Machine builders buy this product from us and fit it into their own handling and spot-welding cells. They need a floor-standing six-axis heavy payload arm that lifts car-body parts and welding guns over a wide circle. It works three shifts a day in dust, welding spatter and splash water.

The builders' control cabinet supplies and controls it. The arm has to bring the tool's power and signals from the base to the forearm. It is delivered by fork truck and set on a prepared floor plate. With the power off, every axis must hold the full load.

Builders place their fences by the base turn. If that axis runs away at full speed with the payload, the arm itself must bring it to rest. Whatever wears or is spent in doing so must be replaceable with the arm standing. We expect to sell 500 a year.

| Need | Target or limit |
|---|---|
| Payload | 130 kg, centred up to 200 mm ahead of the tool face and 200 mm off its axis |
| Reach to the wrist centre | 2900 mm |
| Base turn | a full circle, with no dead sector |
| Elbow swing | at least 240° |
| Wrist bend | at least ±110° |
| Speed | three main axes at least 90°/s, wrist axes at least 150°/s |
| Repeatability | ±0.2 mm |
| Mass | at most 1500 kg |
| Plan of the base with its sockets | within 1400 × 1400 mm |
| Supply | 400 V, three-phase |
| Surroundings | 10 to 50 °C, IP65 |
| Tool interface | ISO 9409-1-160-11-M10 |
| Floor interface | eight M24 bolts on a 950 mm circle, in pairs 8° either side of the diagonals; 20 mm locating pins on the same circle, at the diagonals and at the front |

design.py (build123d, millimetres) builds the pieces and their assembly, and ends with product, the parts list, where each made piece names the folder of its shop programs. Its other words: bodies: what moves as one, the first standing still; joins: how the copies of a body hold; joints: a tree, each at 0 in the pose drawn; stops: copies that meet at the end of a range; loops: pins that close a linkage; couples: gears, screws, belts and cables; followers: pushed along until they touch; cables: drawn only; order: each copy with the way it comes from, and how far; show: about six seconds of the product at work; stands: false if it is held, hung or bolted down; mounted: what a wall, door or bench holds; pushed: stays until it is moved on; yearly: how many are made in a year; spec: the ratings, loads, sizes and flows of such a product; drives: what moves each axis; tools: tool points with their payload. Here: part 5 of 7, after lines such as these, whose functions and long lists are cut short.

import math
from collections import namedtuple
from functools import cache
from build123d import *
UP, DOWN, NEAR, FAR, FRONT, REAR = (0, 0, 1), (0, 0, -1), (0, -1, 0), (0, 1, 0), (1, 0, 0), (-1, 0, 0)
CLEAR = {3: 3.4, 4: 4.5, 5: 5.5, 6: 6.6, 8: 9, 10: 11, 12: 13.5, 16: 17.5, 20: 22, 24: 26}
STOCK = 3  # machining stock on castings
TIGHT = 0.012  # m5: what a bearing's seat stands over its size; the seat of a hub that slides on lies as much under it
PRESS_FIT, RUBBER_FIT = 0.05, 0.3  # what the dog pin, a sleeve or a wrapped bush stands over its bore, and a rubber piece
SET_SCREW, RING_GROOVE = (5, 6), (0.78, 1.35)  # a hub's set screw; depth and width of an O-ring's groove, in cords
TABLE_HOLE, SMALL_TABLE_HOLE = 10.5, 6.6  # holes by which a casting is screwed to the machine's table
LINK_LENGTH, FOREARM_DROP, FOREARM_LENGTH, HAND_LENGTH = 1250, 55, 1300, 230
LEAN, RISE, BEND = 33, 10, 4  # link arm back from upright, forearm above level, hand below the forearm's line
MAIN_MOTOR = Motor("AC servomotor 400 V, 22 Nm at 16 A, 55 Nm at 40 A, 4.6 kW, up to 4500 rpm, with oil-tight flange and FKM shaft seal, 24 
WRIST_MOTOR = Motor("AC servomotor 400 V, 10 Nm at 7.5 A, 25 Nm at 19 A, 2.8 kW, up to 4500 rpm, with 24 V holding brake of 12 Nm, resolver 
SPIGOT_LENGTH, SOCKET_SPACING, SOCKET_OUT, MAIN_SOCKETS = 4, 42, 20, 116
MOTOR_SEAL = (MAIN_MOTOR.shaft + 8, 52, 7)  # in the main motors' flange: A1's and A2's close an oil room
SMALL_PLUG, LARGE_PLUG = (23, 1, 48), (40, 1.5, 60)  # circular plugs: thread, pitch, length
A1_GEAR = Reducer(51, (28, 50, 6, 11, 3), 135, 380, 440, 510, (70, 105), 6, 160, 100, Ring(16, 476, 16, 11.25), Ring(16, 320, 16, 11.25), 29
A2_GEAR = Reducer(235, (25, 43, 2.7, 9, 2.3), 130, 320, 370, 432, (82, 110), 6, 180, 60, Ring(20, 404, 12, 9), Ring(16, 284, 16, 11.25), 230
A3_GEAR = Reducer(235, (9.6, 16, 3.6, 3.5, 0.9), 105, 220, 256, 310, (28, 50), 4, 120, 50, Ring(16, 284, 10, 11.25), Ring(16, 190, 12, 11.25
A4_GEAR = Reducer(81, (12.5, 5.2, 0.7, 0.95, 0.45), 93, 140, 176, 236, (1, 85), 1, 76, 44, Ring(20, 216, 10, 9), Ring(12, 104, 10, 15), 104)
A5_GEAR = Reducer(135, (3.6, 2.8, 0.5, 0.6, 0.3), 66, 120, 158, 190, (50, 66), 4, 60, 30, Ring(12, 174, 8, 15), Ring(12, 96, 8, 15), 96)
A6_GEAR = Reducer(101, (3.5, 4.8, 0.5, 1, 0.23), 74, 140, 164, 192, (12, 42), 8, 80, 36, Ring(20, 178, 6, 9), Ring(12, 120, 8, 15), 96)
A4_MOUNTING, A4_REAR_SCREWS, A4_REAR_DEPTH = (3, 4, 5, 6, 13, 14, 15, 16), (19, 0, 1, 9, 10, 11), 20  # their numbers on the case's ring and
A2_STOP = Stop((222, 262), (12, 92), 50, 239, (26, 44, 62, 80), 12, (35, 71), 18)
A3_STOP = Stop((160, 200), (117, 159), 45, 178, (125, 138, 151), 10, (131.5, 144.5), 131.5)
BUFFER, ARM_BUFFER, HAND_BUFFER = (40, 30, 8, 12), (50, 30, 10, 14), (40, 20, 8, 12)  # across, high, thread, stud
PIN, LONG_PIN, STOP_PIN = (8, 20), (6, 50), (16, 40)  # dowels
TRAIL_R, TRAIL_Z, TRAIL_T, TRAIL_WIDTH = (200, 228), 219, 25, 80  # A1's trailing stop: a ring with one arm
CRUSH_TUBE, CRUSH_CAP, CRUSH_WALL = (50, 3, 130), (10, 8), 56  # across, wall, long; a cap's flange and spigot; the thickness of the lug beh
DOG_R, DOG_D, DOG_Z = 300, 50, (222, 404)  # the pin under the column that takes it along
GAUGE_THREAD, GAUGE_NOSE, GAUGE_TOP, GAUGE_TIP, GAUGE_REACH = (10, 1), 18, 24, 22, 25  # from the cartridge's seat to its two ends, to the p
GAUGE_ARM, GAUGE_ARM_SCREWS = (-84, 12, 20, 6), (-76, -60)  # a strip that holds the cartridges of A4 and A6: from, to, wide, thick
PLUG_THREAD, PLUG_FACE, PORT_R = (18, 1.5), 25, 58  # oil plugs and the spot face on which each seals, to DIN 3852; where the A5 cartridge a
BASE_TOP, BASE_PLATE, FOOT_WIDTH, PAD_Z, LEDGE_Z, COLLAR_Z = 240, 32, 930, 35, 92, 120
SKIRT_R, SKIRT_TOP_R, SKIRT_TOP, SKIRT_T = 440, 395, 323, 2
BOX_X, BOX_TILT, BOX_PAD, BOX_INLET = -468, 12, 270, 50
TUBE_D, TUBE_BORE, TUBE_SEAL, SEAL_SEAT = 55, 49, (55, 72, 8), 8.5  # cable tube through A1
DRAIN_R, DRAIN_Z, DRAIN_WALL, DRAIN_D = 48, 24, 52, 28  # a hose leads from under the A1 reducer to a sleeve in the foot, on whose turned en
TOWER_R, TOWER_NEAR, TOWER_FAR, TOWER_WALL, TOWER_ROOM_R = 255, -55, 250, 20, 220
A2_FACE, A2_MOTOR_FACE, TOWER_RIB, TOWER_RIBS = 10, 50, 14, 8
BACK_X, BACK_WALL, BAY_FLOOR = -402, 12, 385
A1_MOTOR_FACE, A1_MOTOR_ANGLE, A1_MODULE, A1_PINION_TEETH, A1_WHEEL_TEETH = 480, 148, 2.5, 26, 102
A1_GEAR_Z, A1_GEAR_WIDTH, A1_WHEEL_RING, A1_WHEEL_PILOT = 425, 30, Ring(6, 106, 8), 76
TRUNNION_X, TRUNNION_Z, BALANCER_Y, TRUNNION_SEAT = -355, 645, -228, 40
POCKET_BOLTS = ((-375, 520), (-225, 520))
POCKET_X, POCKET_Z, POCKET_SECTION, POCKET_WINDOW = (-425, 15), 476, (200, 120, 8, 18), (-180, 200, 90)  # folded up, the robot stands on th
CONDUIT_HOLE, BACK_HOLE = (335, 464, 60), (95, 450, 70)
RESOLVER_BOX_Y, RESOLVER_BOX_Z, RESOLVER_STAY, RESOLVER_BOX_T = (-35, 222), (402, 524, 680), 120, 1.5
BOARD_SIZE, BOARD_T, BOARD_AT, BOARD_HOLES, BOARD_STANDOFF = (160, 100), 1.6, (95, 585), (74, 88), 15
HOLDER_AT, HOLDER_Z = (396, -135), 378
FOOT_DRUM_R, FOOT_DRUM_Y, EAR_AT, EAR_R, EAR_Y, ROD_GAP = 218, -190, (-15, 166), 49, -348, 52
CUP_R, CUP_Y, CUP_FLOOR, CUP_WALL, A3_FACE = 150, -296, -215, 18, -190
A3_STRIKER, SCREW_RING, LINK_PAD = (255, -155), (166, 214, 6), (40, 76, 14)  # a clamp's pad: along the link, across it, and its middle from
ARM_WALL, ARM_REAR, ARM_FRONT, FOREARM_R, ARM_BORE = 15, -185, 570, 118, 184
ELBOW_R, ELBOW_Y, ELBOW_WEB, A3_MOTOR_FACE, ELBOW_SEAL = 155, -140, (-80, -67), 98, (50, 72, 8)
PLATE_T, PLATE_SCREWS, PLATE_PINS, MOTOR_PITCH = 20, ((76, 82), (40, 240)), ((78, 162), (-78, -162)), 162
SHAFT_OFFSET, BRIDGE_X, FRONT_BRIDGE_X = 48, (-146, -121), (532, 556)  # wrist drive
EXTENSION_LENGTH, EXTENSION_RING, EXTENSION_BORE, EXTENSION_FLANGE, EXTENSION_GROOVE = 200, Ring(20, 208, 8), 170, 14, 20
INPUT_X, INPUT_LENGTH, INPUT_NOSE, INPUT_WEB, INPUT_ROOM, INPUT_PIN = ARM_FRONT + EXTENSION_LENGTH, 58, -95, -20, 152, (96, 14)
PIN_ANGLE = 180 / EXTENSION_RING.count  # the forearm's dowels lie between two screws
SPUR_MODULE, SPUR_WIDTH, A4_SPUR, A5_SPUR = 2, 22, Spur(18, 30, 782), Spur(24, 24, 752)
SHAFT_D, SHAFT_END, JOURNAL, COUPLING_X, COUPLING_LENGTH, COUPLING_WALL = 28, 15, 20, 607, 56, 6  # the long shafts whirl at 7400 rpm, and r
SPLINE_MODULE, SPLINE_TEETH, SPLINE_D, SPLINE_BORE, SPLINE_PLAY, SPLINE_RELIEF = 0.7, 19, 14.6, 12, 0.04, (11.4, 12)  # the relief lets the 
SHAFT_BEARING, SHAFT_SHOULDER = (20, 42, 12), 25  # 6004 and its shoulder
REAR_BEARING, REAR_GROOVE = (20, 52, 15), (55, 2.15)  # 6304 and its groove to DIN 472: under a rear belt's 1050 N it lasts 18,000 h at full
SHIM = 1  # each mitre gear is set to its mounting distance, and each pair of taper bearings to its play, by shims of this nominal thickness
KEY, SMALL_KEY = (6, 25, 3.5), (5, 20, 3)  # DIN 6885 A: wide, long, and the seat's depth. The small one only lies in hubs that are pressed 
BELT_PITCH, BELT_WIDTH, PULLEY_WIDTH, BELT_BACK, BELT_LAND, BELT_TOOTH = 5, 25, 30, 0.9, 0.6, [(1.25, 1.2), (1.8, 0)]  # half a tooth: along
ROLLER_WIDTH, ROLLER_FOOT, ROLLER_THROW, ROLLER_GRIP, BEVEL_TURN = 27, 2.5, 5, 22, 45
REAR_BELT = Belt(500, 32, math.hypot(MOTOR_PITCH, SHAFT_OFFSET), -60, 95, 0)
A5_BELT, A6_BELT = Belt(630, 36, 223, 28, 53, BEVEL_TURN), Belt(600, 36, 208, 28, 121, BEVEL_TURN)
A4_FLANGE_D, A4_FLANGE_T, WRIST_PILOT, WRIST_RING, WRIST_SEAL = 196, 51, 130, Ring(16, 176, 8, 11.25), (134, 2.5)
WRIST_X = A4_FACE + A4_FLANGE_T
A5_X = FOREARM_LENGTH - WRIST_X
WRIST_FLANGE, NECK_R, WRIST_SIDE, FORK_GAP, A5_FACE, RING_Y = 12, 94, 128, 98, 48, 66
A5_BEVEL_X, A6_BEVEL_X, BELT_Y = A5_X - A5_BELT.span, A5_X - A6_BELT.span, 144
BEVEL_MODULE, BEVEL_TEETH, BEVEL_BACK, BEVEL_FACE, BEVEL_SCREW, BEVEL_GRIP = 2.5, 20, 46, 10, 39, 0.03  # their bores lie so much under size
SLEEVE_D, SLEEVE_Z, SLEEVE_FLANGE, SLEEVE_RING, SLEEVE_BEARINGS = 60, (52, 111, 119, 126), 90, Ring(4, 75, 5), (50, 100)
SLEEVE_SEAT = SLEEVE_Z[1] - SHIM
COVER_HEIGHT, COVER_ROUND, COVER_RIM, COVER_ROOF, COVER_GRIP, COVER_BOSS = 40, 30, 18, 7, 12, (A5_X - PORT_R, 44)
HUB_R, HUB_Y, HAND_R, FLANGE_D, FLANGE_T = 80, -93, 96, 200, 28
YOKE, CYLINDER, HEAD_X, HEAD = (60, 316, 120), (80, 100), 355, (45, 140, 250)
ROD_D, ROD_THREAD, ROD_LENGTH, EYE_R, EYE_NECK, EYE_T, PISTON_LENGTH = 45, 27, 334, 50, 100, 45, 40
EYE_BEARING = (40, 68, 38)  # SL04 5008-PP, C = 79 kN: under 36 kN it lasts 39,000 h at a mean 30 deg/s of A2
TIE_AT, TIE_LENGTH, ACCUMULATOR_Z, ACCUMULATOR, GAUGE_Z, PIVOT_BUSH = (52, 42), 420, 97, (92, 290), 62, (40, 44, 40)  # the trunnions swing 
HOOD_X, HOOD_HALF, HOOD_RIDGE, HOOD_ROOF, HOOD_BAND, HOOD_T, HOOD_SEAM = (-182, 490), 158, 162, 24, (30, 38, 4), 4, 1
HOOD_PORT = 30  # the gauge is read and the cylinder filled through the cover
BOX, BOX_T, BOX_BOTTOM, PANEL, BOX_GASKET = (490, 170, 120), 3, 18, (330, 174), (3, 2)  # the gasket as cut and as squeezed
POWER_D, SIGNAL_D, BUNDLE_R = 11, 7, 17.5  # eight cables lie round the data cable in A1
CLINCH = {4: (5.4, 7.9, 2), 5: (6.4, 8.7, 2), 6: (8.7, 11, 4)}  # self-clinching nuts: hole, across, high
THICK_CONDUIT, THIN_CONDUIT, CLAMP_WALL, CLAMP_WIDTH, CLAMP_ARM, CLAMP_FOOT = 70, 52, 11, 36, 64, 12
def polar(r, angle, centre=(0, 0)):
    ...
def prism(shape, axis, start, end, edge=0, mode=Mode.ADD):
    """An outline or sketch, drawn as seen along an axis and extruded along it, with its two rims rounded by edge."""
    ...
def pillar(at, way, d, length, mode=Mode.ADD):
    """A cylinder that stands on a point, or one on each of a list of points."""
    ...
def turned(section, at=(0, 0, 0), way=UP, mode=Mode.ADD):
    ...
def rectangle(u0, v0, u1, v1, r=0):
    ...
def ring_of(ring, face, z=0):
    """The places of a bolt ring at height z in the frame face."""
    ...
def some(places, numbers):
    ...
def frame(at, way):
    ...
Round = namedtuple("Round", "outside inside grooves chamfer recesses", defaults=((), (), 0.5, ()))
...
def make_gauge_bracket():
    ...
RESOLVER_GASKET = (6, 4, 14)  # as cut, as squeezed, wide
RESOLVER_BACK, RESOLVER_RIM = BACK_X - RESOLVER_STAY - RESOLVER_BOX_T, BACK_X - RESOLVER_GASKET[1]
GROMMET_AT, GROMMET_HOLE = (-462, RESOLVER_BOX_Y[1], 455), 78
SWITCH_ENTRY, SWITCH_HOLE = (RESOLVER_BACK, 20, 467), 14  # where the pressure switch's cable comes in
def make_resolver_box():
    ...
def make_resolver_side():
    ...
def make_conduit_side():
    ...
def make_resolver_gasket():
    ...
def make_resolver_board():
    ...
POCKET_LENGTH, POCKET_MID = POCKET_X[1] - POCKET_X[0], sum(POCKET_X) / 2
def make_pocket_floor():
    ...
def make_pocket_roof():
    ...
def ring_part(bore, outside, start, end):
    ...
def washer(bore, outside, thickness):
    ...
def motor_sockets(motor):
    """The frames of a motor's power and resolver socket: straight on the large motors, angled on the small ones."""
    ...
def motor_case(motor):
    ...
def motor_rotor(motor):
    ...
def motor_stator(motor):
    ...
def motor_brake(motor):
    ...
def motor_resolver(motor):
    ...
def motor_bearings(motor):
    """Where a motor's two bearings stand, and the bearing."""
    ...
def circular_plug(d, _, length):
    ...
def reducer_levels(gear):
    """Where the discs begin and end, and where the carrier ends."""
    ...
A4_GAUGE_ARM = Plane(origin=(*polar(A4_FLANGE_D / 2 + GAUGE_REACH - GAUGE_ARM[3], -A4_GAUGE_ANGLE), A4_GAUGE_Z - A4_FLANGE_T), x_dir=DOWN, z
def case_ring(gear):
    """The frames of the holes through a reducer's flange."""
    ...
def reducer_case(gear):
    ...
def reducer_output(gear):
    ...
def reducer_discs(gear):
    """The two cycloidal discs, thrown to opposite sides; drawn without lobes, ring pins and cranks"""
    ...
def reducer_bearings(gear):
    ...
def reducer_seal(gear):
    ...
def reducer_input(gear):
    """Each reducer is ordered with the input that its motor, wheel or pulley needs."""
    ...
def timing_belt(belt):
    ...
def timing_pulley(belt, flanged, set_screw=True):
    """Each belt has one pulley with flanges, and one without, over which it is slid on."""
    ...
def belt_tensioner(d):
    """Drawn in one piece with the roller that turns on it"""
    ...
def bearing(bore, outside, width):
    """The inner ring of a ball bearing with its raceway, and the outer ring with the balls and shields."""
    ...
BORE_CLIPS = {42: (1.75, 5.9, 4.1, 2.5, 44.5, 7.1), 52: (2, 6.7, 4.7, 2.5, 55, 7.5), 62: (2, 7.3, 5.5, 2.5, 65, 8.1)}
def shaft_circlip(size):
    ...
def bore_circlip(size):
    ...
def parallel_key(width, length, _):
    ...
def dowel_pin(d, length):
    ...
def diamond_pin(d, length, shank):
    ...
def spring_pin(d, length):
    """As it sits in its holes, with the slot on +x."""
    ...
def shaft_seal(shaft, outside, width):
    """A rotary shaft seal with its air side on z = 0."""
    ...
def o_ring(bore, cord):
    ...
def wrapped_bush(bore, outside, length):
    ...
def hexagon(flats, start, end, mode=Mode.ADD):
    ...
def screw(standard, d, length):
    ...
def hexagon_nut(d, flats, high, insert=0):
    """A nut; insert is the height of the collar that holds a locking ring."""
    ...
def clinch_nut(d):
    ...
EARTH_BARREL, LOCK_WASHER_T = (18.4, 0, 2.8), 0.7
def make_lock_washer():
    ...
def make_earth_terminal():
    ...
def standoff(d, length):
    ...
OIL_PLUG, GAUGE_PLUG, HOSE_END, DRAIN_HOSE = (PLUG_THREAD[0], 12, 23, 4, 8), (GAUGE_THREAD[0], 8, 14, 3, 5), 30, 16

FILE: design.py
def make_hose_end():
    with BuildPart() as end:
        lathe(Round(steps(-12, (PLUG_THREAD[0], 0), (DRAIN_HOSE + 4, HOSE_END))))
        hexagon(24, 0, 7)
        turned([(0, -12), (4, -12), (4, 10), (DRAIN_HOSE / 2, 10), (DRAIN_HOSE / 2, HOSE_END), (0, HOSE_END)], mode=Mode.SUBTRACT)
    return end.part


@cache
def buffer(d, high, thread, stud):
    with BuildPart() as part:
        turned([(0, -stud), (thread / 2, -stud), (thread / 2, 0), (d / 2, 0), (d / 2, high, d / 8), (0, high)])
    return part.part


def make_accumulator():
    d, length = ACCUMULATOR
    with BuildPart() as vessel:
        turned([(4, 16), (ACCUMULATOR_THREAD[0] / 2, 16), (ACCUMULATOR_THREAD[0] / 2, 0), (18, 0), (18, -14), (d / 2, -14, 26), (d / 2, -length, 40), (0, -length),
                (0, 6 - length), (d / 2 - 6, 6 - length, 34), (d / 2 - 6, -20, 20), (4, -20)])
    return vessel.part


def make_pressure_gauge():
    with BuildPart() as gauge:
        lathe(Round(steps(-11, (PORT_THREAD[0], 0), (16, 52), (40, 76)), steps(74, (34, 76))))
    return gauge.part


def make_filling_valve():
    with BuildPart() as valve:
        lathe(Round(steps(-11, (PORT_THREAD[0], 0), (16, 76))))
        hexagon(17, 0, 10)
    return valve.part


def make_grease_nipple():
    with BuildPart() as nipple:
        turned([(1, -5.5), (NIPPLE_THREAD[0] / 2, -5.5), (NIPPLE_THREAD[0] / 2, 0), (2.4, 3), (2.4, 5), (3.25, 6.5, 1), (2.2, 9.5), (1, 9.5)])
        hexagon(9, 0, 3)
    return nipple.part


def port_fitting(flats, high):
    """A bursting disc in its holder, a breather or a pressure switch."""
    with BuildPart() as fitting:
        lathe(Round(steps(-11, (PORT_THREAD[0], 0), (flats - 2, high))))
        hexagon(flats, 0, 8)
    return fitting.part


def heavy_socket(size):
    (width, length, high), (across, along) = size.housing, size.cutout
    with BuildPart() as socket:
        prism(rectangle(-width / 2, -length / 2, width / 2, length / 2, 5), "z", 0, 4)
        prism(rectangle(-width / 2, 10 - length / 2, width / 2, length / 2 - 10, 5), "z", 4, high)
        prism(rectangle(3 - width / 2, 13 - length / 2, width / 2 - 3, length / 2 - 13, 3), "z", high - 8, high, mode=Mode.SUBTRACT)
        prism(rectangle(1 - across / 2, 2 - along / 2, across / 2 - 1, along / 2 - 2, 2), "z", -16, 0)
        pillar([(x, y, 0) for x, y in heavy_screws(size, (0, 0))], UP, CLEAR[4], 4, Mode.SUBTRACT)
    return socket.part


@cache
def make_round_socket():
    with BuildPart() as socket:
        lathe(Round(steps(-14, (20, 0), (30, 4), (SMALL_PLUG[0], 22)), steps(10, (18, 22))))
    return socket.part


@cache
def lock_nut(d, across, height):
    with BuildPart() as nut:
        hexagon(across, -height, 0)
        pillar((0, 0, 0), DOWN, d, height, Mode.SUBTRACT)
    return nut.part


def make_socket_nut():
    return lock_nut(20, 24, 4)


def grommet(hole, bore, wall, high=3):
    """A grommet with a lip on each side of a wall whose outer face is z = 0; without a bore it is blind."""
    with BuildPart() as ring:
        lathe(Round(steps(-wall - 3, (hole + 4, -wall), (hole, 0), (hole + (10 if high > 3 else 6), high)), steps(-wall - 3, (bore, high)) if bore else ()))
    return ring.part


# The two cable entries have a tight hole for each cable: (from the middle, angle, across)
INLET_HOLES = [(0, 0, SIGNAL_D), *[(BUNDLE_R, 45 * k, POWER_D) for k in range(8)]]
BACK_HOLES = [*[(11, 60 * k, SIGNAL_D) for k in range(6)], (0, 0, SIGNAL_D), *[(24, angle, POWER_D) for angle in (90, 270)]]


def cable_holes(holes):
    for r, angle, d in holes:
        pillar((*polar(r, angle), -30), UP, d, 40, Mode.SUBTRACT)


def make_inlet_bush():
    with BuildPart() as bush:
        lathe(Round(steps(-20, (BOX_INLET + 2 * RUBBER_FIT, 0), (BOX_INLET + 8, 3))))
        cable_holes(INLET_HOLES)
    return bush.part


def make_back_grommet():
    with BuildPart() as entry:
        add(grommet(BACK_HOLE[2] + 2 * RUBBER_FIT, 0, BACK_WALL))
        cable_holes(BACK_HOLES)
    return entry.part


def make_stopper():
    with BuildPart() as stopper:
        lathe(Round(steps(-8.5, (SMALL_TABLE_HOLE + RUBBER_FIT, -0.5))))
    return stopper.part


def clamp_centre(conduit):
    """Where the conduit lies in its clamp, whose screw stands at the origin."""
    return CLAMP_ARM - (THICK_CONDUIT - conduit) / 2, 0, conduit / 2 + CLAMP_WALL


@cache
def conduit_clamp(conduit):
    x, _, z = clamp_centre(conduit)
    with BuildPart() as clamp:
        pillar((x, -CLAMP_WIDTH / 2, z), FAR, conduit + 2 * CLAMP_WALL, CLAMP_WIDTH)
        prism(rectangle(-16, 1 - CLAMP_WIDTH / 2, x + 10, CLAMP_WIDTH / 2 - 1, 6), "z", 0, CLAMP_FOOT)
        prism(rectangle(x - z - 7, z - 9, x + z + 9, z + 9, 3), "y", 3 - CLAMP_WIDTH / 2, CLAMP_WIDTH / 2 - 3)  # hinge and catch
        pillar((x, -CLAMP_WIDTH / 2, z), FAR, conduit + 1, CLAMP_WIDTH, Mode.SUBTRACT)
        pillar((0, 0, 0), UP, CLEAR[10], CLAMP_FOOT, Mode.SUBTRACT)
    return clamp.part


# ---------------------------------------------------------------- Where everything stands
ARM_AT = Pos((LINK_AT * Pos(LINK_LENGTH, 0, 0)).position) * Rot(0, -RISE, 0) * Pos(0, 0, -FOREARM_DROP)
WRIST_AT = ARM_AT * Pos(WRIST_X, 0, 0)
HAND_AT = WRIST_AT * Pos(A5_X, 0, 0) * Rot(0, BEND, 0)
BALANCER_AT = Pos(TRUNNION_X, BALANCER_Y, TRUNNION_Z) * Rot(0, -math.degrees(math.atan2(PIN_AT.Z - TRUNNION_Z, PIN_AT.X - TRUNNION_X)), 0)
HEAD_AT = BALANCER_AT * Pos(HEAD_X, 0, 0)
ROD_AT = BALANCER_AT * frame((EYE_X - EYE_NECK - ROD_LENGTH, 0, 0), FRONT)
EYE_AT = BALANCER_AT * frame((EYE_X, EYE_T / 2, 0), NEAR)
FLANGE_AT = HAND_AT * frame((A6_FACE, 0, 0), FRONT)
PLATE_AT = ARM_AT * frame((ARM_REAR, 0, 0), REAR)
A2_STOP_AT, A3_STOP_AT = frame(shoulder(0, 0, TOWER_NEAR), NEAR), ARM_AT * frame(elbow(0, 0, ELBOW_Y), NEAR)
PANEL_AT, FRAME_AT, TRAIL_AT = BOX_FACE * Pos(0, 0, BOX[2]), BOX_FACE * Pos(0, 0, FRAME_Z), Pos(0, 0, TRAIL_Z) * Rot(0, 0, 180)
A4_FLANGE_AT, CAP_AT = WRIST_AT * A4_ON_WRIST, WRIST_AT * A5_ON_WRIST
BOARD_PLACE = Plane(origin=(BACK_X - BOARD_STANDOFF, *BOARD_AT), x_dir=NEAR, z_dir=REAR).location


def spin(angle):
    return Rot(0, 0, angle)


def lift(z):
    return Pos(0, 0, z)


def along_arm(x=0, y=0, z=0):
    return ARM_AT * frame((x, y, z), FRONT)


# Each wheel is turned so that its teeth mesh: the outer drive shafts, their spur wheels, the A6 cross shaft and the shaft in the hand.
OUTER_TURN, CROSS_TURN = (BELT_TURN + driven_turn(REAR_BELT)) % (360 / REAR_BELT.teeth), driven_turn(A6_BELT)
A4_TURN, A5_TURN = ((180 / spur.pinion - OUTER_TURN) * spur.pinion / spur.wheel for spur in (A4_SPUR, A5_SPUR))
HAND_TURN = 180 / BEVEL_TEETH - CROSS_TURN - BEND

# Frames of each reducer's case, output and input, and of each motor's case and rotor
A1_INPUT_AT, A4_AT, TUBE_AT = spin(A1_MOTOR_ANGLE) * A1_AT, A4_FLANGE_AT * lift(A4_FLANGE_T), along_arm() * spin(A5_TURN)
A1_ROTOR_AT = Pos(*A1_MOTOR_XY) * spin(A1_MOTOR_ANGLE + 180 / A1_PINION_TEETH) * frame((0, 0, A1_MOTOR_FACE), DOWN)
SHAFT_AT = {"A4": along_arm(y=-SHAFT_OFFSET) * spin(OUTER_TURN), "A5": along_arm(y=SHAFT_OFFSET) * spin(OUTER_TURN), "A6": along_arm()}
REDUCERS = {"A1": (A1_GEAR, A1_AT, A1_AT, A1_INPUT_AT), "A2": (A2_GEAR, LINK_AT * A2_ON_LINK, A2_AT, A2_AT), "A3": (A3_GEAR, ARM_AT * A3_ON_ARM, LINK_AT * A3_ON_LINK, ARM_AT * A3_ON_ARM),
            "A4": (A4_GEAR, A4_AT, A4_AT, A4_AT * spin(-A4_TURN)), "A5": (A5_GEAR, CAP_AT, HAND_AT * A5_ON_HAND, CAP_AT * spin(driven_turn(A5_BELT))),
            "A6": (A6_GEAR, HAND_AT * A6_ON_HAND, HAND_AT * A6_ON_HAND, HAND_AT * A6_ON_HAND * spin(-HAND_TURN))}
MOTORS = {"A1": (MAIN_MOTOR, A1_MOTOR_AT, A1_ROTOR_AT), "A2": (MAIN_MOTOR, A2_MOTOR_AT * spin(180), A2_MOTOR_AT), "A3": (MAIN_MOTOR, ARM_AT * A3_MOTOR_AT, ARM_AT * A3_MOTOR_AT),
          **{axis: (WRIST_MOTOR, along_arm(ARM_REAR - PLATE_T, 0, z), along_arm(ARM_REAR - PLATE_T, 0, z) * spin(BELT_TURN * bool(z))) for axis, z in zip(("A4", "A6", "A5"), WRIST_MOTOR_Z)}}
MAIN_AXES, WRIST_AXES = ("A1", "A2", "A3"), ("A4", "A5", "A6")
SLEEVES = [*(WRIST_AT * at for at in SLEEVES_ON_WRIST), HAND_AT * SLEEVE_ON_HAND]
BEVEL_SHAFTS = [at * spin(turn) for at, turn in zip(SLEEVES, (BEVEL_TURN, BEVEL_TURN, CROSS_TURN, HAND_TURN))]
OUTER_SHAFTS = [SHAFT_AT["A4"], SHAFT_AT["A5"]]
MOTOR_PULLEYS = [MOTORS[axis][2] * lift(PULLEY_X + PULLEY_WIDTH / 2 - ARM_REAR + PLATE_T) for axis in ("A4", "A5")]
COVERS = [WRIST_AT * frame((0, side * WRIST_SIDE, 0), (0, side, 0)) for side in (-1, 1)]

POCKETS = [Pos(POCKET_MID, y + side * POCKET_SECTION[0] / 2, POCKET_Z) for y, side in zip(POCKET_Y, (-1, 1))]
HOODS = [BALANCER_AT, BALANCER_AT * Rot(180, 0, 0)]
CLAMPS = [Pos(*HOLDER_AT, HOLDER_Z) * spin(-17), *[LINK_AT * frame(at, NEAR) * spin(90) for at in LINK_CLAMP_SCREWS], ARM_AT * Pos(ARM_CLAMP_SCREW) * spin(180)]
THIN_CLAMP = ARM_AT * Pos(TAB_CLAMP_SCREW)
REAR_PULLEYS = [at * lift(PULLEY_X + PULLEY_WIDTH / 2) for at in OUTER_SHAFTS]
BELT_PULLEYS = [*[at * lift(BELT_Y) for at in BEVEL_SHAFTS[:3]], REDUCERS["A5"][3] * lift(BELT_Y - A5_FACE)]
COUPLINGS, MOTOR_COUPLING_AT = [SHAFT_AT[axis] * lift(COUPLING_X) * spin(-90) for axis in WRIST_AXES], SHAFT_AT["A6"] * lift(MOTOR_COUPLING_X)
INNER_GEAR_AT, TUBE_GEAR_AT = along_arm(GEAR_2_X - BEVEL_BACK), ARM_AT * frame((GEAR_1_X + BEVEL_BACK, 0, 0), REAR)
WRIST_TENSIONERS, REAR_TENSIONERS = [cover * Pos(at) for cover, at in zip(COVERS, WRIST_ROLLERS)], [ARM_AT * at for at in REAR_ROLLERS]
PULLEY_ENDS = [at * frame((0, 0, PULLEY_X), DOWN) for at in OUTER_SHAFTS]
GAUGE_ARMS = [A4_AT * A4_GAUGE_ARM, HAND_AT * A6_GAUGE_ARM]
GAUGES = [BOX_FACE * frame(A1_GAUGE, NEAR), *[LINK_AT * frame(at, NEAR) for at in (A2_GAUGE, A3_GAUGE)], GAUGE_ARMS[0] * lift(GAUGE_ARM[3]), WRIST_AT * frame(A5_GAUGE, NEAR), GAUGE_ARMS[1] * lift(GAUGE_ARM[3])]
STOPS, SPARES = ((A2_STOP, A2_STOP_AT), (A3_STOP, A3_STOP_AT)), [*[frame(*at) for at in SKIRT_SPARES], *[hood * frame(*at) for hood in HOODS for at in HOOD_SPARES]]
HOSE_ENDS = [frame(DRAIN_PORT, DOWN), frame(DRAIN_PLUG, NEAR) * lift(DRAIN_WALL)]
EARTH_NUTS = [PANEL_AT * frame((*earth_point(socket), 0), DOWN) * spin(-90) for socket in HEAVY_SOCKETS]
EARTH_POINTS = [BOX_FACE * Pos(*EARTH_SCREW, BOX_T) * spin(90), *[at * lift(CLINCH[6][2]) for at in EARTH_NUTS]]  # on the base, and on the two plates that carry power
# Each gear room has a plug to fill it and one to drain it or let the air out. Two more in the belt covers lie over the A5 cartridge and the A5 reducer's filler
OIL_PLUGS = {"base": [frame(DRAIN_PLUG, FAR)], "column": [frame(A1_PLUG, UP)], "link arm": [LINK_AT * frame(at, NEAR) for at in A2_PLUGS],
             "arm": [*[ARM_AT * frame(*port) for port in A3_PLUGS], *[along_arm(INPUT_X) * frame(*port) for port in a4_ports()]],
             "wrist": [*[WRIST_AT * frame(*port) for port in WRIST_PLUGS], *[cover * Pos(COVER_PLUG) for cover in COVERS]], "hand": [HAND_AT * frame(*port) for port in HAND_PLUGS],
             "balancer": [HEAD_AT * frame((HEAD[0] / 2, 0, way[2] * HEAD[2] / 2), way) for way in (UP, DOWN)]}

# A 6 x 6 key or a spline takes each hub's torque, with 60 MPa at most on its flank, and a set screw keeps it in its place
HUBS = {f"{name}-{k}": at * frame((0, d / 2 + SET_SCREW[1], z), FAR) for name, d, z, places in (
    ("Motor pulley", JOURNAL - TIGHT, 0, MOTOR_PULLEYS), ("Wrist pulley", JOURNAL - TIGHT, 0, BELT_PULLEYS[:2]), ("Driven pulley", JOURNAL - TIGHT, 0, BELT_PULLEYS[2:]),
    ("Shaft coupling", SPLINE_D, SPLINE_SCREW_Z, COUPLINGS), ("Motor coupling", JOURNAL - TIGHT, MOTOR_SCREW_Z, [MOTOR_COUPLING_AT]),
    ("Tube bevel gear", TUBE_JOURNAL + TIGHT, BEVEL_SCREW, [TUBE_GEAR_AT])) for k, at in enumerate(places, 1)}


def keys_on(shaft, seats):
    return [shaft * Pos(d / 2 - key[2], 0, z) * Rot(0, 90, 0) for d, z, key in seats]


def on_ring(face, ring, z, flip=False):
    """A screw on each place of a ring, with its head above z in the frame face, or below it."""
    return [face * Pos(at) * Rot(180 * flip, 0, 0) for at in ring_of(ring, Pos(), z)]


def case_screws(axis):
    gear, case = REDUCERS[axis][:2]
    return [case * at * Rot(180, 0, 0) for at in case_ring(gear)]


def output_screws(axis, z):
    gear, _, output, _ = REDUCERS[axis]
    return on_ring(output, gear.output_ring, z, z < 0)


def motor_screws(axes):
    return [at for motor, case, _ in (MOTORS[axis] for axis in axes) for at in on_ring(case, motor.ring, -motor.flange, True)]


def stop_screws(stop, at):
    return [at * Pos(point) for point in stop_points(stop, stop.screws, stop.thickness)]


# Screws: standard, thread, length and places. Those on reducers are class 12.9, the tie rods and the other socket screws 10.9.
# All go in with thread locker, which also seals those that end in an oil room.
# In cast aluminium a reducer's screws have 2.3 diameters of thread or more. Screws with under 2 there, or whose head bears on it bare, take half their class's torque.
SCREWS = {
    "Skirt screw": ("ISO7380", 6, 12, [frame(at, way) for at, way in skirt_screws()]),
    "Spare screw": ("ISO7380", 6, 12, SPARES),
    "Box screw": ("ISO4762", 8, 16, [BOX_FACE * Pos(x, y, BOX_T) for x, y in BOX_SCREWS]),
    "Earth screw": ("ISO4762", 6, 16, [EARTH_POINTS[0] * lift(LOCK_WASHER_T + 1)]),
    "Bonding screw": ("ISO4762", 6, 8, [at * lift(LOCK_WASHER_T + 1) for at in EARTH_POINTS[1:]]),
    "Panel screw": ("ISO7380", 5, 12, [PANEL_AT * Pos(x, y, BOX_T) for x, y in FRAME_SCREWS]),
    "Socket screw": ("ISO4762", 4, 10, [PANEL_AT * Pos(x, y, BOX_T + 4) for socket in HEAVY_SOCKETS for x, y in heavy_screws(socket)]),
    "Bracket screw": ("ISO4762", 8, 20, [Pos(at + FOOT_TOP) for at in BRACKET_SCREWS]),
    "Crush tube screw": ("ISO4762", 10, 70, [at * lift(CRUSH_LUG[1]) for at in CRUSH_AT]),
    "A1 output screw": ("ISO4762", 16, 60, output_screws("A1", -BASE_PLATE)),
    "A1 case screw": ("ISO4762", 16, 60, case_screws("A1")),
    "A1 wheel screw": ("ISO4762", 8, 35, on_ring(A1_INPUT_AT, A1_WHEEL_RING, A1_GEAR_Z - BASE_TOP + A1_WHEEL_WEB)),
    "A1 pinion screw": ("ISO4762", 12, 30, [A1_ROTOR_AT * lift(A1_PINION_Z[2] + END_PLATE[2])]),
    "Main motor screw": ("ISO4762", 12, 35, motor_screws(MAIN_AXES)),
    "A2 output screw": ("ISO4762", 16, 70, output_screws("A2", A2_FACE - A2_MOTOR_FACE)),
    "A2 case screw": ("ISO4762", 12, 60, case_screws("A2")),
    "A2 stop screw": ("ISO10642", A2_STOP.size, 70, stop_screws(A2_STOP, A2_STOP_AT)),
    "Trunnion screw": ("ISO4026", 8, 20, [Pos(x, y, TRUNNION_Z + TRUNNION_SEAT / 2 - 2 + 20) for x, y, _ in TRUNNION_LOCKS]),
    "Pocket bolt": ("ISO4017", 20, 35, [frame((x, y + side * POCKET_SECTION[2], z), (0, side, 0)) for y, side in zip(POCKET_Y, (-1, 1)) for x, z in POCKET_BOLTS]),
    "Resolver box screw": ("ISO7380", 5, 10, [frame((RESOLVER_BACK, y, z), REAR) for _, y, z in RESOLVER_BOX_SCREWS]),
    "Board screw": ("ISO4762", 4, 8, [frame((BACK_X - BOARD_STANDOFF - BOARD_T, y, z), REAR) for _, y, z in BOARD_SCREWS]),
    "Tie rod": ("ROD", 16, TIE_LENGTH, [HEAD_AT * frame((HEAD[0] + 18, y, z), FRONT) for y, z in TIES]),
    "Balancer cover screw": ("ISO7380", 5, 12, [hood * frame((x, -HOOD_HALF - out, z), NEAR) for hood in HOODS for x, z, out in ((0, -HOOD_SCREW_Z, HOOD_BAND[2]), (0, HOOD_SCREW_Z, HOOD_BAND[2]), (HOOD_STAY_X, 0, 0))]),
    "Eye lock screw": ("ISO4026", *EYE_LOCK[:2], [EYE_AT * frame((EYE_LOCK_AT[0], ROD_ROOT / 2 + EYE_LOCK[1], EYE_T / 2), FAR)]),
    "Eye pin screw": ("ISO4762", 12, 180, [LINK_AT * frame((EAR_AT[0], PIN_SEAT_Y + EYE_PIN_HEAD[0], EAR_AT[1]), NEAR)]),
    "Clamp screw": ("ISO4762", 10, 30, [at * lift(CLAMP_FOOT) for at in (*CLAMPS, THIN_CLAMP)]),
    "A3 output screw": ("ISO4762", 12, 55, output_screws("A3", CUP_FLOOR - A3_FACE - SCREW_RING[2])),
    "A3 case screw": ("ISO4762", 10, 50, case_screws("A3")),
    "A3 stop screw": ("ISO10642", A3_STOP.size, 65, stop_screws(A3_STOP, A3_STOP_AT)),
    "Motor plate screw": ("ISO4762", 8, 25, [PLATE_AT * Pos(x, y, PLATE_T - 9) for x, y in PLATE_HOLES]),
    "Wrist motor screw": ("ISO4762", 10, 30, motor_screws(WRIST_AXES)),
    "Set screw": ("ISO4026", *SET_SCREW, list(HUBS.values())),
    "Tensioner screw": ("ISO4762", 6, 35, [at * lift(ROLLER_GRIP) for at in WRIST_TENSIONERS + REAR_TENSIONERS]),
    "Pulley screw": ("ISO4762", 8, 20, [at * lift(PULLEY_WASHER[2]) for at in PULLEY_ENDS]),
    "Guard screw": ("ISO7380", 6, 16, [PLATE_AT * frame(at, way) * lift(GUARD_TAB[0]) for way, holes in GUARD_HOLES for at in holes]),
    "Gauge arm screw": ("ISO10642", 6, 16, [at * Pos(x, 0, GAUGE_ARM[3]) for at in GAUGE_ARMS for x in GAUGE_ARM_SCREWS]),
    "Extension screw": ("ISO10644", 8, 35, on_ring(along_arm(ARM_FRONT), EXTENSION_RING, EXTENSION_FLANGE)),
    "A4 case screw": ("ISO4762", A4_GEAR.case_ring.size, 170, case_screws("A4")),
    "Input housing screw": ("ISO4762", EXTENSION_RING.size, 75, some(on_ring(along_arm(INPUT_X), EXTENSION_RING, 0, True), A4_REAR_SCREWS)),
    "A4 output screw": ("ISO4762", 8, 60, on_ring(A4_FLANGE_AT, WRIST_RING, A4_FLANGE_GRIP)),
    "A4 carrier screw": ("ISO4762", 10, 100, output_screws("A4", reducer_levels(A4_GEAR)[2])),
    "Cartridge screw": ("ISO4762", 5, 20, [at for sleeve in SLEEVES for at in on_ring(sleeve, SLEEVE_RING, SLEEVE_Z[2])]),
    "A5 case screw": ("ISO4762", 8, 35, on_ring(CAP_AT, A5_GEAR.case_ring, CAP_Z[1])),
    "A5 output screw": ("ISO4762", 8, 80, output_screws("A5", reducer_levels(A5_GEAR)[2])),
    "Cover screw": ("ISO4762", 6, 25, [cover * Pos(x, y, COVER_GRIP) for cover, side in zip(COVERS, (-1, 1)) for x, y in cover_screws(side)]),
    "A6 case screw": ("ISO4762", 6, 45, case_screws("A6")),
    "Flange screw": ("ISO4762", 8, 25, output_screws("A6", 16 - FLANGE_T)),
}

# The places of pieces that come in several copies, in the order of their numbers
PLACES = {
    **{name: row[3] for name, row in SCREWS.items()},
    "Heavy socket": [PANEL_AT * Pos(*HEAVY_SOCKETS[0].at, BOX_T)],
    "Tool socket": [PANEL_AT * Pos(*HEAVY_SOCKETS[1].at, BOX_T)],
    "Box end": [BOX_FACE * frame((x, 0, 0), FRONT) for x in (-BOX_END_X - BOX_T, BOX_END_X)],
    "Spare nut": [at * frame((0, 0, -wall - 0.1), DOWN) for at, wall in zip(SPARES, [SKIRT_T] * 4 + [HOOD_T] * 4)],
    "Hose end": HOSE_ENDS,
    "Round socket": [PANEL_AT * Pos(*at, BOX_T) for at in ROUND_SOCKETS],
    "Socket nut": [PANEL_AT * Pos(*at) for at in ROUND_SOCKETS],
    "Panel nut": [FRAME_AT * frame((x, y, 0), DOWN) for x, y in FRAME_SCREWS],
    "Clinch nut": EARTH_NUTS,
    "Lock washer": EARTH_POINTS,
    "Earth terminal": [at * lift(LOCK_WASHER_T) for at in EARTH_POINTS],
    "Housing nut": [PANEL_AT * frame((x, y, 0), DOWN) for socket in HEAVY_SOCKETS for x, y in heavy_screws(socket)],
    "Stopper": [*[ARM_AT * frame((x, side * y, z), (0, side, 0)) for side in (-1, 1) for x, y, z in ARM_HOLES], *[cover * Pos(x, z, -CHEEK_SINK) for cover in COVERS for x, z in CHEEK_HOLES]],
    "Blind grommet": [hood * frame((HOOD_STAY_X, -HOOD_HALF, z), NEAR) for hood in HOODS for z in (-GAUGE_Z, GAUGE_Z)],
    "Gauge cartridge": GAUGES,
    "Gauge pin": GAUGES,
    "Gauge spring": GAUGES,
    "Gauge clip": [at * lift(z) for at in GAUGES for z in GAUGE_CLIP_Z],
    "Gauge plug": [at * lift(GAUGE_TOP) for at in GAUGES],
    "Gauge arm": GAUGE_ARMS,
    "Cap plug": [CAP_AT * Pos(at) for at in CAP_PLUGS],
    "Oil plug": [at for places in OIL_PLUGS.values() for at in places],
    "Stop buffer": [at * frame(*end) for stop, at in STOPS for end in stop_ends(stop)],
    "Stop dowel": [at * spin(angle + 90) * Pos(0, -stop.screw_r, -STOP_PIN[1] / 2) for stop, at in STOPS for angle in stop.dowels],
    "Arm buffer": [ARM_AT * frame(A3_BUFFER, DOWN), *[TRAIL_AT * frame(*at) for at in TRAIL_BUFFERS]],
    "Hand buffer": [HAND_AT * frame(*at) for at in HAND_BUFFERS],
    "Dowel": [ARM_AT * frame((ARM_REAR, *PLATE_PINS[0]), REAR) * lift(-PIN[1] / 2), Pos(BRACKET_PINS[0] + FOOT_TOP) * lift(-PIN[1])],
    "Diamond pin": [*[at * lift(-PIN[1] / 2) for at in (ARM_AT * frame((ARM_REAR, *PLATE_PINS[1]), REAR) * spin(PLATE_PIN_TURN), ARM_AT * frame(ARM_PIN, FRONT) * spin(PIN_ANGLE), A4_FLANGE_AT * frame(WRIST_PIN, DOWN))],
                    Pos(BRACKET_PINS[1] + FOOT_TOP) * lift(-PIN[1]) * spin(90)],  # each has its lands across the line to its pilot or round dowel
    "Crush tube": [at * lift(CRUSH_CAP[0]) for at in CRUSH_AT],
    "Crush cap": [at * end for at in CRUSH_AT for end in (Pos(), frame((0, 0, CRUSH_LUG[0]), DOWN))],
    "Box standoff": [frame(at, REAR) for at in RESOLVER_BOX_SCREWS],
    "Board standoff": [frame(at, REAR) for at in BOARD_SCREWS],
    "Cover standoff": [hood * frame((HOOD_STAY_X, -HEAD[1] / 2, 0), NEAR) for hood in HOODS],
    "Trunnion pin": [frame((TRUNNION_X, y, TRUNNION_Z), way) for y, way in zip(TRUNNION_Y, (FAR, NEAR))],
    "Pivot bush": [hood * frame((0, PIVOT_BUSH[2] - YOKE[1] / 2, 0), NEAR) for hood in HOODS],
    "Tie nut": [HEAD_AT * frame((HEAD[0], y, z), FRONT) for y, z in TIES],
    "Accumulator": [HEAD_AT * frame((0, 0, z), FRONT) for z in (-ACCUMULATOR_Z, ACCUMULATOR_Z)],
    "Main power plug": [MOTORS[axis][1] * motor_sockets(MAIN_MOTOR)[0] for axis in MAIN_AXES],
    "Power plug": [MOTORS[axis][1] * motor_sockets(WRIST_MOTOR)[0] for axis in WRIST_AXES],
    "Resolver plug": [case * motor_sockets(motor)[1] for motor, case, _ in (MOTORS[axis] for axis in MAIN_AXES + WRIST_AXES)],
    "Shaft bearing": [*[SHAFT_AT[axis] * lift(FRONT_BEARING_X) for axis in WRIST_AXES], SHAFT_AT["A4"] * lift(A4_BEARING_X)],
    "Rear bearing": [at * lift(SHAFT_BEARING_X) for at in OUTER_SHAFTS],
    "Rear bearing circlip": [at * lift(SHAFT_BEARING_X - BORE_CLIPS[REAR_BEARING[1]][0]) for at in OUTER_SHAFTS],
    "Cartridge bearing": [at * back for at in SLEEVES for back in (lift(SLEEVE_BEARINGS[0]), frame((0, 0, SLEEVE_CLIP_Z - SHIM), DOWN))],
    "Cartridge shim": [at * lift(SLEEVE_SEAT) for at in SLEEVES],
    "Cone shim": [at * lift(SLEEVE_CLIP_Z - SHIM) for at in BEVEL_SHAFTS],
    "Inner shaft shim": [along_arm(x - SHIM) for x in (CLIP_X, INNER_CLIP_X)],
    "Tube bearing shim": [along_arm(x) for x in (GEAR_1_X - 17 - SHIM, GEAR_1_X)],
    "Shaft coupling": COUPLINGS,
    "Rear pulley": REAR_PULLEYS,
    "Pulley spacer": [at * lift(PULLEY_X + PULLEY_WIDTH) for at in OUTER_SHAFTS],
    "Pulley washer": PULLEY_ENDS,
    "Motor pulley": MOTOR_PULLEYS,
    "Rear belt": [ARM_AT * at for at in REAR_BELTS],
    "Wrist pulley": BELT_PULLEYS[:2],
    "Driven pulley": BELT_PULLEYS[2:],
    "Belt tensioner": WRIST_TENSIONERS,
    "Rear tensioner": REAR_TENSIONERS,
    "Needle bearing cup": [along_arm(x) for x in NEEDLE_X],
    "Needle bearing needles": [along_arm(x) for x in NEEDLE_X],
    "Small bearing": [*[SHAFT_AT[axis] * lift(CLIP_X) for axis in WRIST_AXES], SHAFT_AT["A5"] * lift(INPUT_X + PINION_BEARINGS[1])],
    "Bore circlip": [*[SHAFT_AT[axis] * lift(CLIP_X - 1.75) for axis in WRIST_AXES], along_arm(FRONT_CLIP_X), *[at * lift(z) for at in SLEEVES for z in (CUP_BACKS[0], CUP_BACKS[1] - 1.75)]],

    "Small shaft circlip": [*[at * lift(CLIP_X - 1) for at in OUTER_SHAFTS], *[along_arm(x) for x in (CLIP_X - SHIM - 1, INNER_CLIP_X, GEAR_2_X)]],
    "Drive shaft circlip": [*[SHAFT_AT[axis] * lift(FRONT_CLIP_X) for axis in WRIST_AXES], *[at * lift(SLEEVE_CLIP_Z) for at in BEVEL_SHAFTS]],
    "Input seal": [SHAFT_AT[axis] * lift(INPUT_X + INPUT_NOSE + 1) for axis in WRIST_AXES],
    "Cartridge seal": [at * frame((0, 0, SLEEVE_Z[3]), DOWN) for at in SLEEVES[:3]],
    "Bevel gear": BEVEL_SHAFTS,
    "Key": [*[at for shaft in OUTER_SHAFTS for at in keys_on(shaft, OUTER_KEYS)], *keys_on(SHAFT_AT["A6"], MIDDLE_KEYS), *[at for shaft in BEVEL_SHAFTS for at in keys_on(shaft, BEVEL_KEYS)]],
    "Small key": [*keys_on(SHAFT_AT["A6"], INNER_KEYS), *keys_on(TUBE_AT, TUBE_KEYS)],
}


def screws(name):
    return [at * screw(*SCREWS[name][:3]) for at in PLACES[name]]


def each(name, piece):
    return [at * piece for at in PLACES[name]]


def motor_parts(axes, piece, index=1):
    """A part of each of these motors, in its case (1) or with its rotor (2)."""
    return [MOTORS[axis][index] * piece for axis in axes]


def pairs(frames, places, piece):
    return [at * place * piece for at in frames for place in places]


if __name__ == "__main__":
    pocket_floor = make_pocket_floor()
    assembly = Compound(children=[
        Pos() * make_base_frame(),  # Base frame-1
        Pos() * make_skirt(),  # Skirt-1
        Pos() * make_far_skirt(),  # Far skirt-1
        TRAIL_AT * make_trailing_stop(),  # Trailing stop-1
        *each("Crush tube", make_crush_tube()),  # Crush tube
        *each("Crush cap", make_crush_cap()),  # Crush cap
        frame(DRAIN_PLUG, FAR) * make_drain_sleeve(),  # Drain sleeve-1
        *each("Hose end", make_hose_end()),  # Hose end
        lift(BASE_TOP - 6 - SEAL_SEAT) * shaft_seal(*TUBE_SEAL),  # Cable tube seal-1
        BOX_FACE * make_connector_box(),  # Connector box-1
        *each("Box end", make_box_end()),  # Box end
        FRAME_AT * make_box_frame(),  # Box frame-1
        FRAME_AT * lift(BOX_T) * make_box_gasket(),  # Box gasket-1
        *each("Panel nut", clinch_nut(5)),  # Panel nut
        *each("Clinch nut", clinch_nut(6)),  # Clinch nut
        *each("Housing nut", clinch_nut(4)),  # Housing nut
        BOX_FACE * Pos(0, BOX_INLET_Y, BOX_T) * make_inlet_bush(),  # Inlet bush-1
        *each("Lock washer", make_lock_washer()),  # Lock washer
        *each("Earth terminal", make_earth_terminal()),  # Earth terminal
        BOX_FACE * make_gauge_bracket(),  # Gauge bracket-1
        PANEL_AT * make_connector_panel(),  # Connector panel-1
        PANEL_AT * make_supply_plate(),  # Supply plate-1
        PANEL_AT * make_signal_plate(),  # Signal plate-1
        *each("Heavy socket", heavy_socket(HEAVY_SOCKETS[0])),  # Heavy socket
        *each("Tool socket", heavy_socket(HEAVY_SOCKETS[1])),  # Tool socket
        *each("Round socket", make_round_socket()),  # Round socket
        *each("Socket nut", make_socket_nut()),  # Socket nut
        Pos() * make_column(),  # Column-1
        Pos(DOG_R, 0, 0) * make_dog_pin(),  # Dog pin-1
        REDUCERS["A1"][1] * reducer_case(A1_GEAR),  # A1 reducer case-1
        REDUCERS["A1"][2] * reducer_output(A1_GEAR),  # A1 reducer output-1
        REDUCERS["A1"][3] * reducer_input(A1_GEAR),  # A1 reducer input-1
        REDUCERS["A1"][1] * reducer_seal(A1_GEAR),  # A1 reducer seal-1
        *pairs([REDUCERS["A1"][2]], *reducer_discs(A1_GEAR)),  # A1 reducer disc
        *pairs([REDUCERS["A1"][1]], *reducer_bearings(A1_GEAR)),  # A1 reducer bearing
        A1_INPUT_AT * lift(A1_GEAR_Z - BASE_TOP) * make_a1_wheel(),  # A1 wheel-1
        A1_ROTOR_AT * make_a1_pinion(),  # A1 pinion-1
        A1_ROTOR_AT * lift(A1_PINION_Z[2]) * washer(*END_PLATE),  # A1 pinion washer-1
        Pos() * make_cable_tube(),  # Cable tube-1
        A2_STOP_AT * make_a2_stop(),  # A2 stop-1
        *each("Stop buffer", buffer(*BUFFER)),  # Stop buffer
        *each("Stop dowel", spring_pin(*STOP_PIN)),  # Stop dowel
        Pos() * make_resolver_box(),  # Resolver box-1
        frame((0, RESOLVER_BOX_Y[0] + RESOLVER_BOX_T, 0), NEAR) * make_resolver_side(),  # Resolver side-1
        frame((0, RESOLVER_BOX_Y[1], 0), NEAR) * make_conduit_side(),  # Conduit side-1
        frame((BACK_X - RESOLVER_GASKET[0], 0, 0), FRONT) * make_resolver_gasket(),  # Resolver gasket-1
        BOARD_PLACE * make_resolver_board(),  # Resolver board-1
        frame(GROMMET_AT, FAR) * grommet(GROMMET_HOLE, THICK_CONDUIT, RESOLVER_BOX_T, 36),  # Conduit grommet-1
        frame(SWITCH_ENTRY, REAR) * grommet(SWITCH_HOLE, SWITCH_CABLE, RESOLVER_BOX_T),  # Switch grommet-1
        frame((CONDUIT_HOLE[0], TOWER_NEAR - STOCK, CONDUIT_HOLE[1]), NEAR) * grommet(CONDUIT_HOLE[2], THIN_CONDUIT, TOWER_WALL),  # Harness grommet-1
        frame((BACK_X, *BACK_HOLE[:2]), REAR) * make_back_grommet(),  # Back grommet-1
        *each("Box standoff", standoff(5, RESOLVER_STAY)),  # Box standoff
        *each("Board standoff", standoff(4, BOARD_STANDOFF)),  # Board standoff
        *pairs(POCKETS[:1], [Pos()], pocket_floor) + pairs(POCKETS[1:], [spin(180)], pocket_floor),  # Pocket floor
        *pairs(POCKETS, [lift(POCKET_SECTION[1]) * Rot(180, 0, 0)], make_pocket_roof()),  # Pocket roof
        *motor_parts(MAIN_AXES, motor_case(MAIN_MOTOR)),  # Main motor case
        *motor_parts(MAIN_AXES, motor_stator(MAIN_MOTOR)),  # Main motor stator
        *motor_parts(MAIN_AXES, motor_brake(MAIN_MOTOR)),  # Main motor brake
        *motor_parts(MAIN_AXES, motor_resolver(MAIN_MOTOR)),  # Main motor resolver
        *motor_parts(MAIN_AXES, lift(SPIGOT_LENGTH - MOTOR_SEAL[2]) * shaft_seal(*MOTOR_SEAL)),  # Main motor seal
        *motor_parts(MAIN_AXES, motor_rotor(MAIN_MOTOR), 2),  # Main motor rotor
        *pairs([MOTORS[axis][1] for axis in MAIN_AXES], *motor_bearings(MAIN_MOTOR)),  # Main motor bearing
        *motor_parts(WRIST_AXES, motor_case(WRIST_MOTOR)),  # Wrist motor case
        *motor_parts(WRIST_AXES, motor_stator(WRIST_MOTOR)),  # Wrist motor stator
        *motor_parts(WRIST_AXES, motor_brake(WRIST_MOTOR)),  # Wrist motor brake
        *motor_parts(WRIST_AXES, motor_resolver(WRIST_MOTOR)),  # Wrist motor resolver
        *motor_parts(WRIST_AXES, motor_rotor(WRIST_MOTOR), 2),  # Wrist motor rotor
        *pairs([MOTORS[axis][1] for axis in WRIST_AXES], *motor_bearings(WRIST_MOTOR)),  # Wrist motor bearing
        *each("Main power plug", circular_plug(*LARGE_PLUG)),  # Main power plug
        *each("Power plug", circular_plug(*SMALL_PLUG)),  # Power plug
        *each("Resolver plug", circular_plug(*SMALL_PLUG)),  # Resolver plug
        BALANCER_AT * make_yoke(),  # Yoke-1
        *each("Trunnion pin", make_trunnion_pin()),  # Trunnion pin
        *each("Pivot bush", wrapped_bush(*PIVOT_BUSH)),  # Pivot bush
        BALANCER_AT * frame((YOKE[0] / 2 - REGISTER, 0, 0), FRONT) * make_cylinder_tube(),  # Cylinder tube-1
        HEAD_AT * make_cylinder_head(),  # Cylinder head-1
        HEAD_AT * frame((REGISTER + 0.7, 0, 0), FRONT) * o_ring(*HEAD_RING),  # Head O-ring-1
        HEAD_AT * frame((REGISTER + 1, 0, 0), FRONT) * ring_part(ROD_D - 1.2, ROD_SEAL[1] + RUBBER_FIT, 0, ROD_SEAL[2]),  # Rod seal-1
        HEAD_AT * frame((WIPER_X - ROD_BUSH[2], 0, 0), FRONT) * wrapped_bush(*ROD_BUSH),  # Rod bush-1
        HEAD_AT * frame((WIPER_X, 0, 0), FRONT) * ring_part(ROD_D - 1.2, ROD_WIPER[1] + RUBBER_FIT, 0, ROD_WIPER[2]),  # Rod wiper-1
        HEAD_AT * frame(BURST_AT, FAR) * port_fitting(19, 22),  # Bursting disc-1
        HEAD_AT * frame(SWITCH_AT, FAR) * port_fitting(24, SWITCH_LENGTH),  # Pressure switch-1
        BALANCER_AT * frame(BREATHER_AT, REAR) * port_fitting(17, 16),  # Breather-1
        ROD_AT * make_piston_rod(),  # Piston rod-1
        ROD_AT * lift(-PISTON_LENGTH) * make_piston(),  # Piston-1
        ROD_AT * lift(PISTON_SEAL[1] - PISTON_LENGTH) * ring_part(PISTON_SEAL[0] - RUBBER_FIT, CYLINDER[0] + 1.4, 0.4, PISTON_SEAL[2] - 0.4),  # Piston seal-1
        ROD_AT * lift(GUIDE_BAND[1] - PISTON_LENGTH) * ring_part(GUIDE_BAND[0], CYLINDER[0] - 0.06, 0.1, GUIDE_BAND[2] - 0.1),  # Guide band-1
        ROD_AT * lift(SPIGOT_GROOVE[1] + SPIGOT_GROOVE[2] / 2) * o_ring(*SPIGOT_RING),  # Piston O-ring-1
        ROD_AT * frame((0, 0, -PISTON_LENGTH), DOWN) * hexagon_nut(ROD_THREAD, *ROD_NUT),  # Piston nut-1
        EYE_AT * make_rod_eye(),  # Rod eye-1
        EYE_AT * lift((EYE_T - EYE_BEARING[2]) / 2) * bearing(*EYE_BEARING)[0],  # Eye bearing inner ring-1
        EYE_AT * lift((EYE_T - EYE_BEARING[2]) / 2) * bearing(*EYE_BEARING)[1],  # Eye bearing outer ring-1
        EYE_AT * frame(NIPPLE_AT, FAR) * make_grease_nipple(),  # Grease nipple-1
        LINK_AT * frame((EAR_AT[0], PIN_SEAT_Y, EAR_AT[1]), FAR) * make_eye_pin(),  # Eye pin-1
        *each("Accumulator", make_accumulator()),  # Accumulator
        HEAD_AT * frame((HEAD[0] / 2, -HEAD[1] / 2, GAUGE_Z), NEAR) * make_pressure_gauge(),  # Pressure gauge-1
        HEAD_AT * frame((HEAD[0] / 2, -HEAD[1] / 2, -GAUGE_Z), NEAR) * make_filling_valve(),  # Filling valve-1
        *each("Cover standoff", standoff(5, HOOD_STAY)),  # Cover standoff
        *pairs(HOODS, [Pos()], make_balancer_cover()),  # Balancer cover
        *each("Blind grommet", grommet(HOOD_PORT, 0, HOOD_T, 1.5)),  # Blind grommet
        LINK_AT * make_link_arm(),  # Link arm-1
        REDUCERS["A3"][2] * lift(CUP_FLOOR - A3_FACE - SCREW_RING[2]) * make_a3_screw_ring(),  # A3 screw ring-1
        REDUCERS["A2"][1] * reducer_case(A2_GEAR),  # A2 reducer case-1
        REDUCERS["A2"][2] * reducer_output(A2_GEAR),  # A2 reducer output-1
        REDUCERS["A2"][3] * reducer_input(A2_GEAR),  # A2 reducer input-1
        REDUCERS["A2"][1] * reducer_seal(A2_GEAR),  # A2 reducer seal-1
        *pairs([REDUCERS["A2"][2]], *reducer_discs(A2_GEAR)),  # A2 reducer disc
        *pairs([REDUCERS["A2"][1]], *reducer_bearings(A2_GEAR)),  # A2 reducer bearing
        *pairs(CLAMPS, [Pos()], conduit_clamp(THICK_CONDUIT)),  # Conduit clamp
        THIN_CLAMP * conduit_clamp(THIN_CONDUIT),  # Harness clamp-1
        ARM_AT * make_arm(),  # Arm-1
        REDUCERS["A3"][1] * reducer_case(A3_GEAR),  # A3 reducer case-1
        REDUCERS["A3"][2] * reducer_output(A3_GEAR),  # A3 reducer output-1
        REDUCERS["A3"][3] * reducer_input(A3_GEAR),  # A3 reducer input-1
        REDUCERS["A3"][1] * reducer_seal(A3_GEAR),  # A3 reducer seal-1
        *pairs([REDUCERS["A3"][2]], *reducer_discs(A3_GEAR)),  # A3 reducer disc
        *pairs([REDUCERS["A3"][1]], *reducer_bearings(A3_GEAR)),  # A3 reducer bearing
        ARM_AT * frame(elbow(0, 0, ELBOW_WEB[0] + SEAL_SEAT), NEAR) * shaft_seal(*ELBOW_SEAL),  # A3 input seal-1
        A3_STOP_AT * make_a3_stop(),  # A3 stop-1
        *each("Arm buffer", buffer(*ARM_BUFFER)),  # Arm buffer
        PLATE_AT * make_motor_plate(),  # Motor plate-1
        PLATE_AT * make_plug_guard(),  # Plug guard-1
        *each("Dowel", dowel_pin(*PIN)),  # Dowel
        *each("Diamond pin", diamond_pin(*PIN, PIN[1] / 2)),  # Diamond pin
        along_arm(INPUT_X - INPUT_PIN[1], *GUIDE_PIN) * spin(PIN_ANGLE) * diamond_pin(*LONG_PIN, INPUT_PIN[1]),  # Guide dowel-1
        *pairs(OUTER_SHAFTS, [Pos()], make_outer_drive_shaft()),  # Outer drive shaft
        SHAFT_AT["A6"] * make_middle_drive_shaft(),  # Middle drive shaft-1
        MOTOR_COUPLING_AT * make_motor_coupling(),  # Motor coupling-1
        *each("Shaft coupling", make_shaft_coupling()),  # Shaft coupling
        *each("Shaft bearing", bearing(*SHAFT_BEARING)[0]),  # Shaft bearing inner ring
        *each("Shaft bearing", bearing(*SHAFT_BEARING)[1]),  # Shaft bearing outer ring
        *each("Rear bearing", bearing(*REAR_BEARING)[0]),  # Rear bearing inner ring
        *each("Rear bearing", bearing(*REAR_BEARING)[1]),  # Rear bearing outer ring
        *each("Rear bearing circlip", bore_circlip(REAR_BEARING[1])),  # Rear bearing circlip
        *each("Drive shaft circlip", shaft_circlip(JOURNAL)),  # Drive shaft circlip
        *each("Pulley spacer", washer(JOURNAL + 0.1, SHAFT_SHOULDER, PULLEY_SPACER)),  # Pulley spacer
        *each("Rear pulley", timing_pulley(REAR_BELT, True, False)),  # Rear pulley
        *each("Pulley washer", washer(*PULLEY_WASHER)),  # Pulley washer
        *each("Motor pulley", timing_pulley(REAR_BELT, False)),  # Motor pulley
        *each("Rear belt", timing_belt(REAR_BELT)),  # Rear belt
        *each("Rear tensioner", belt_tensioner(-REAR_BELT.roller)),  # Rear tensioner
        *each("Key", parallel_key(*KEY)),  # Key
        *each("Small key", parallel_key(*SMALL_KEY)),  # Small key
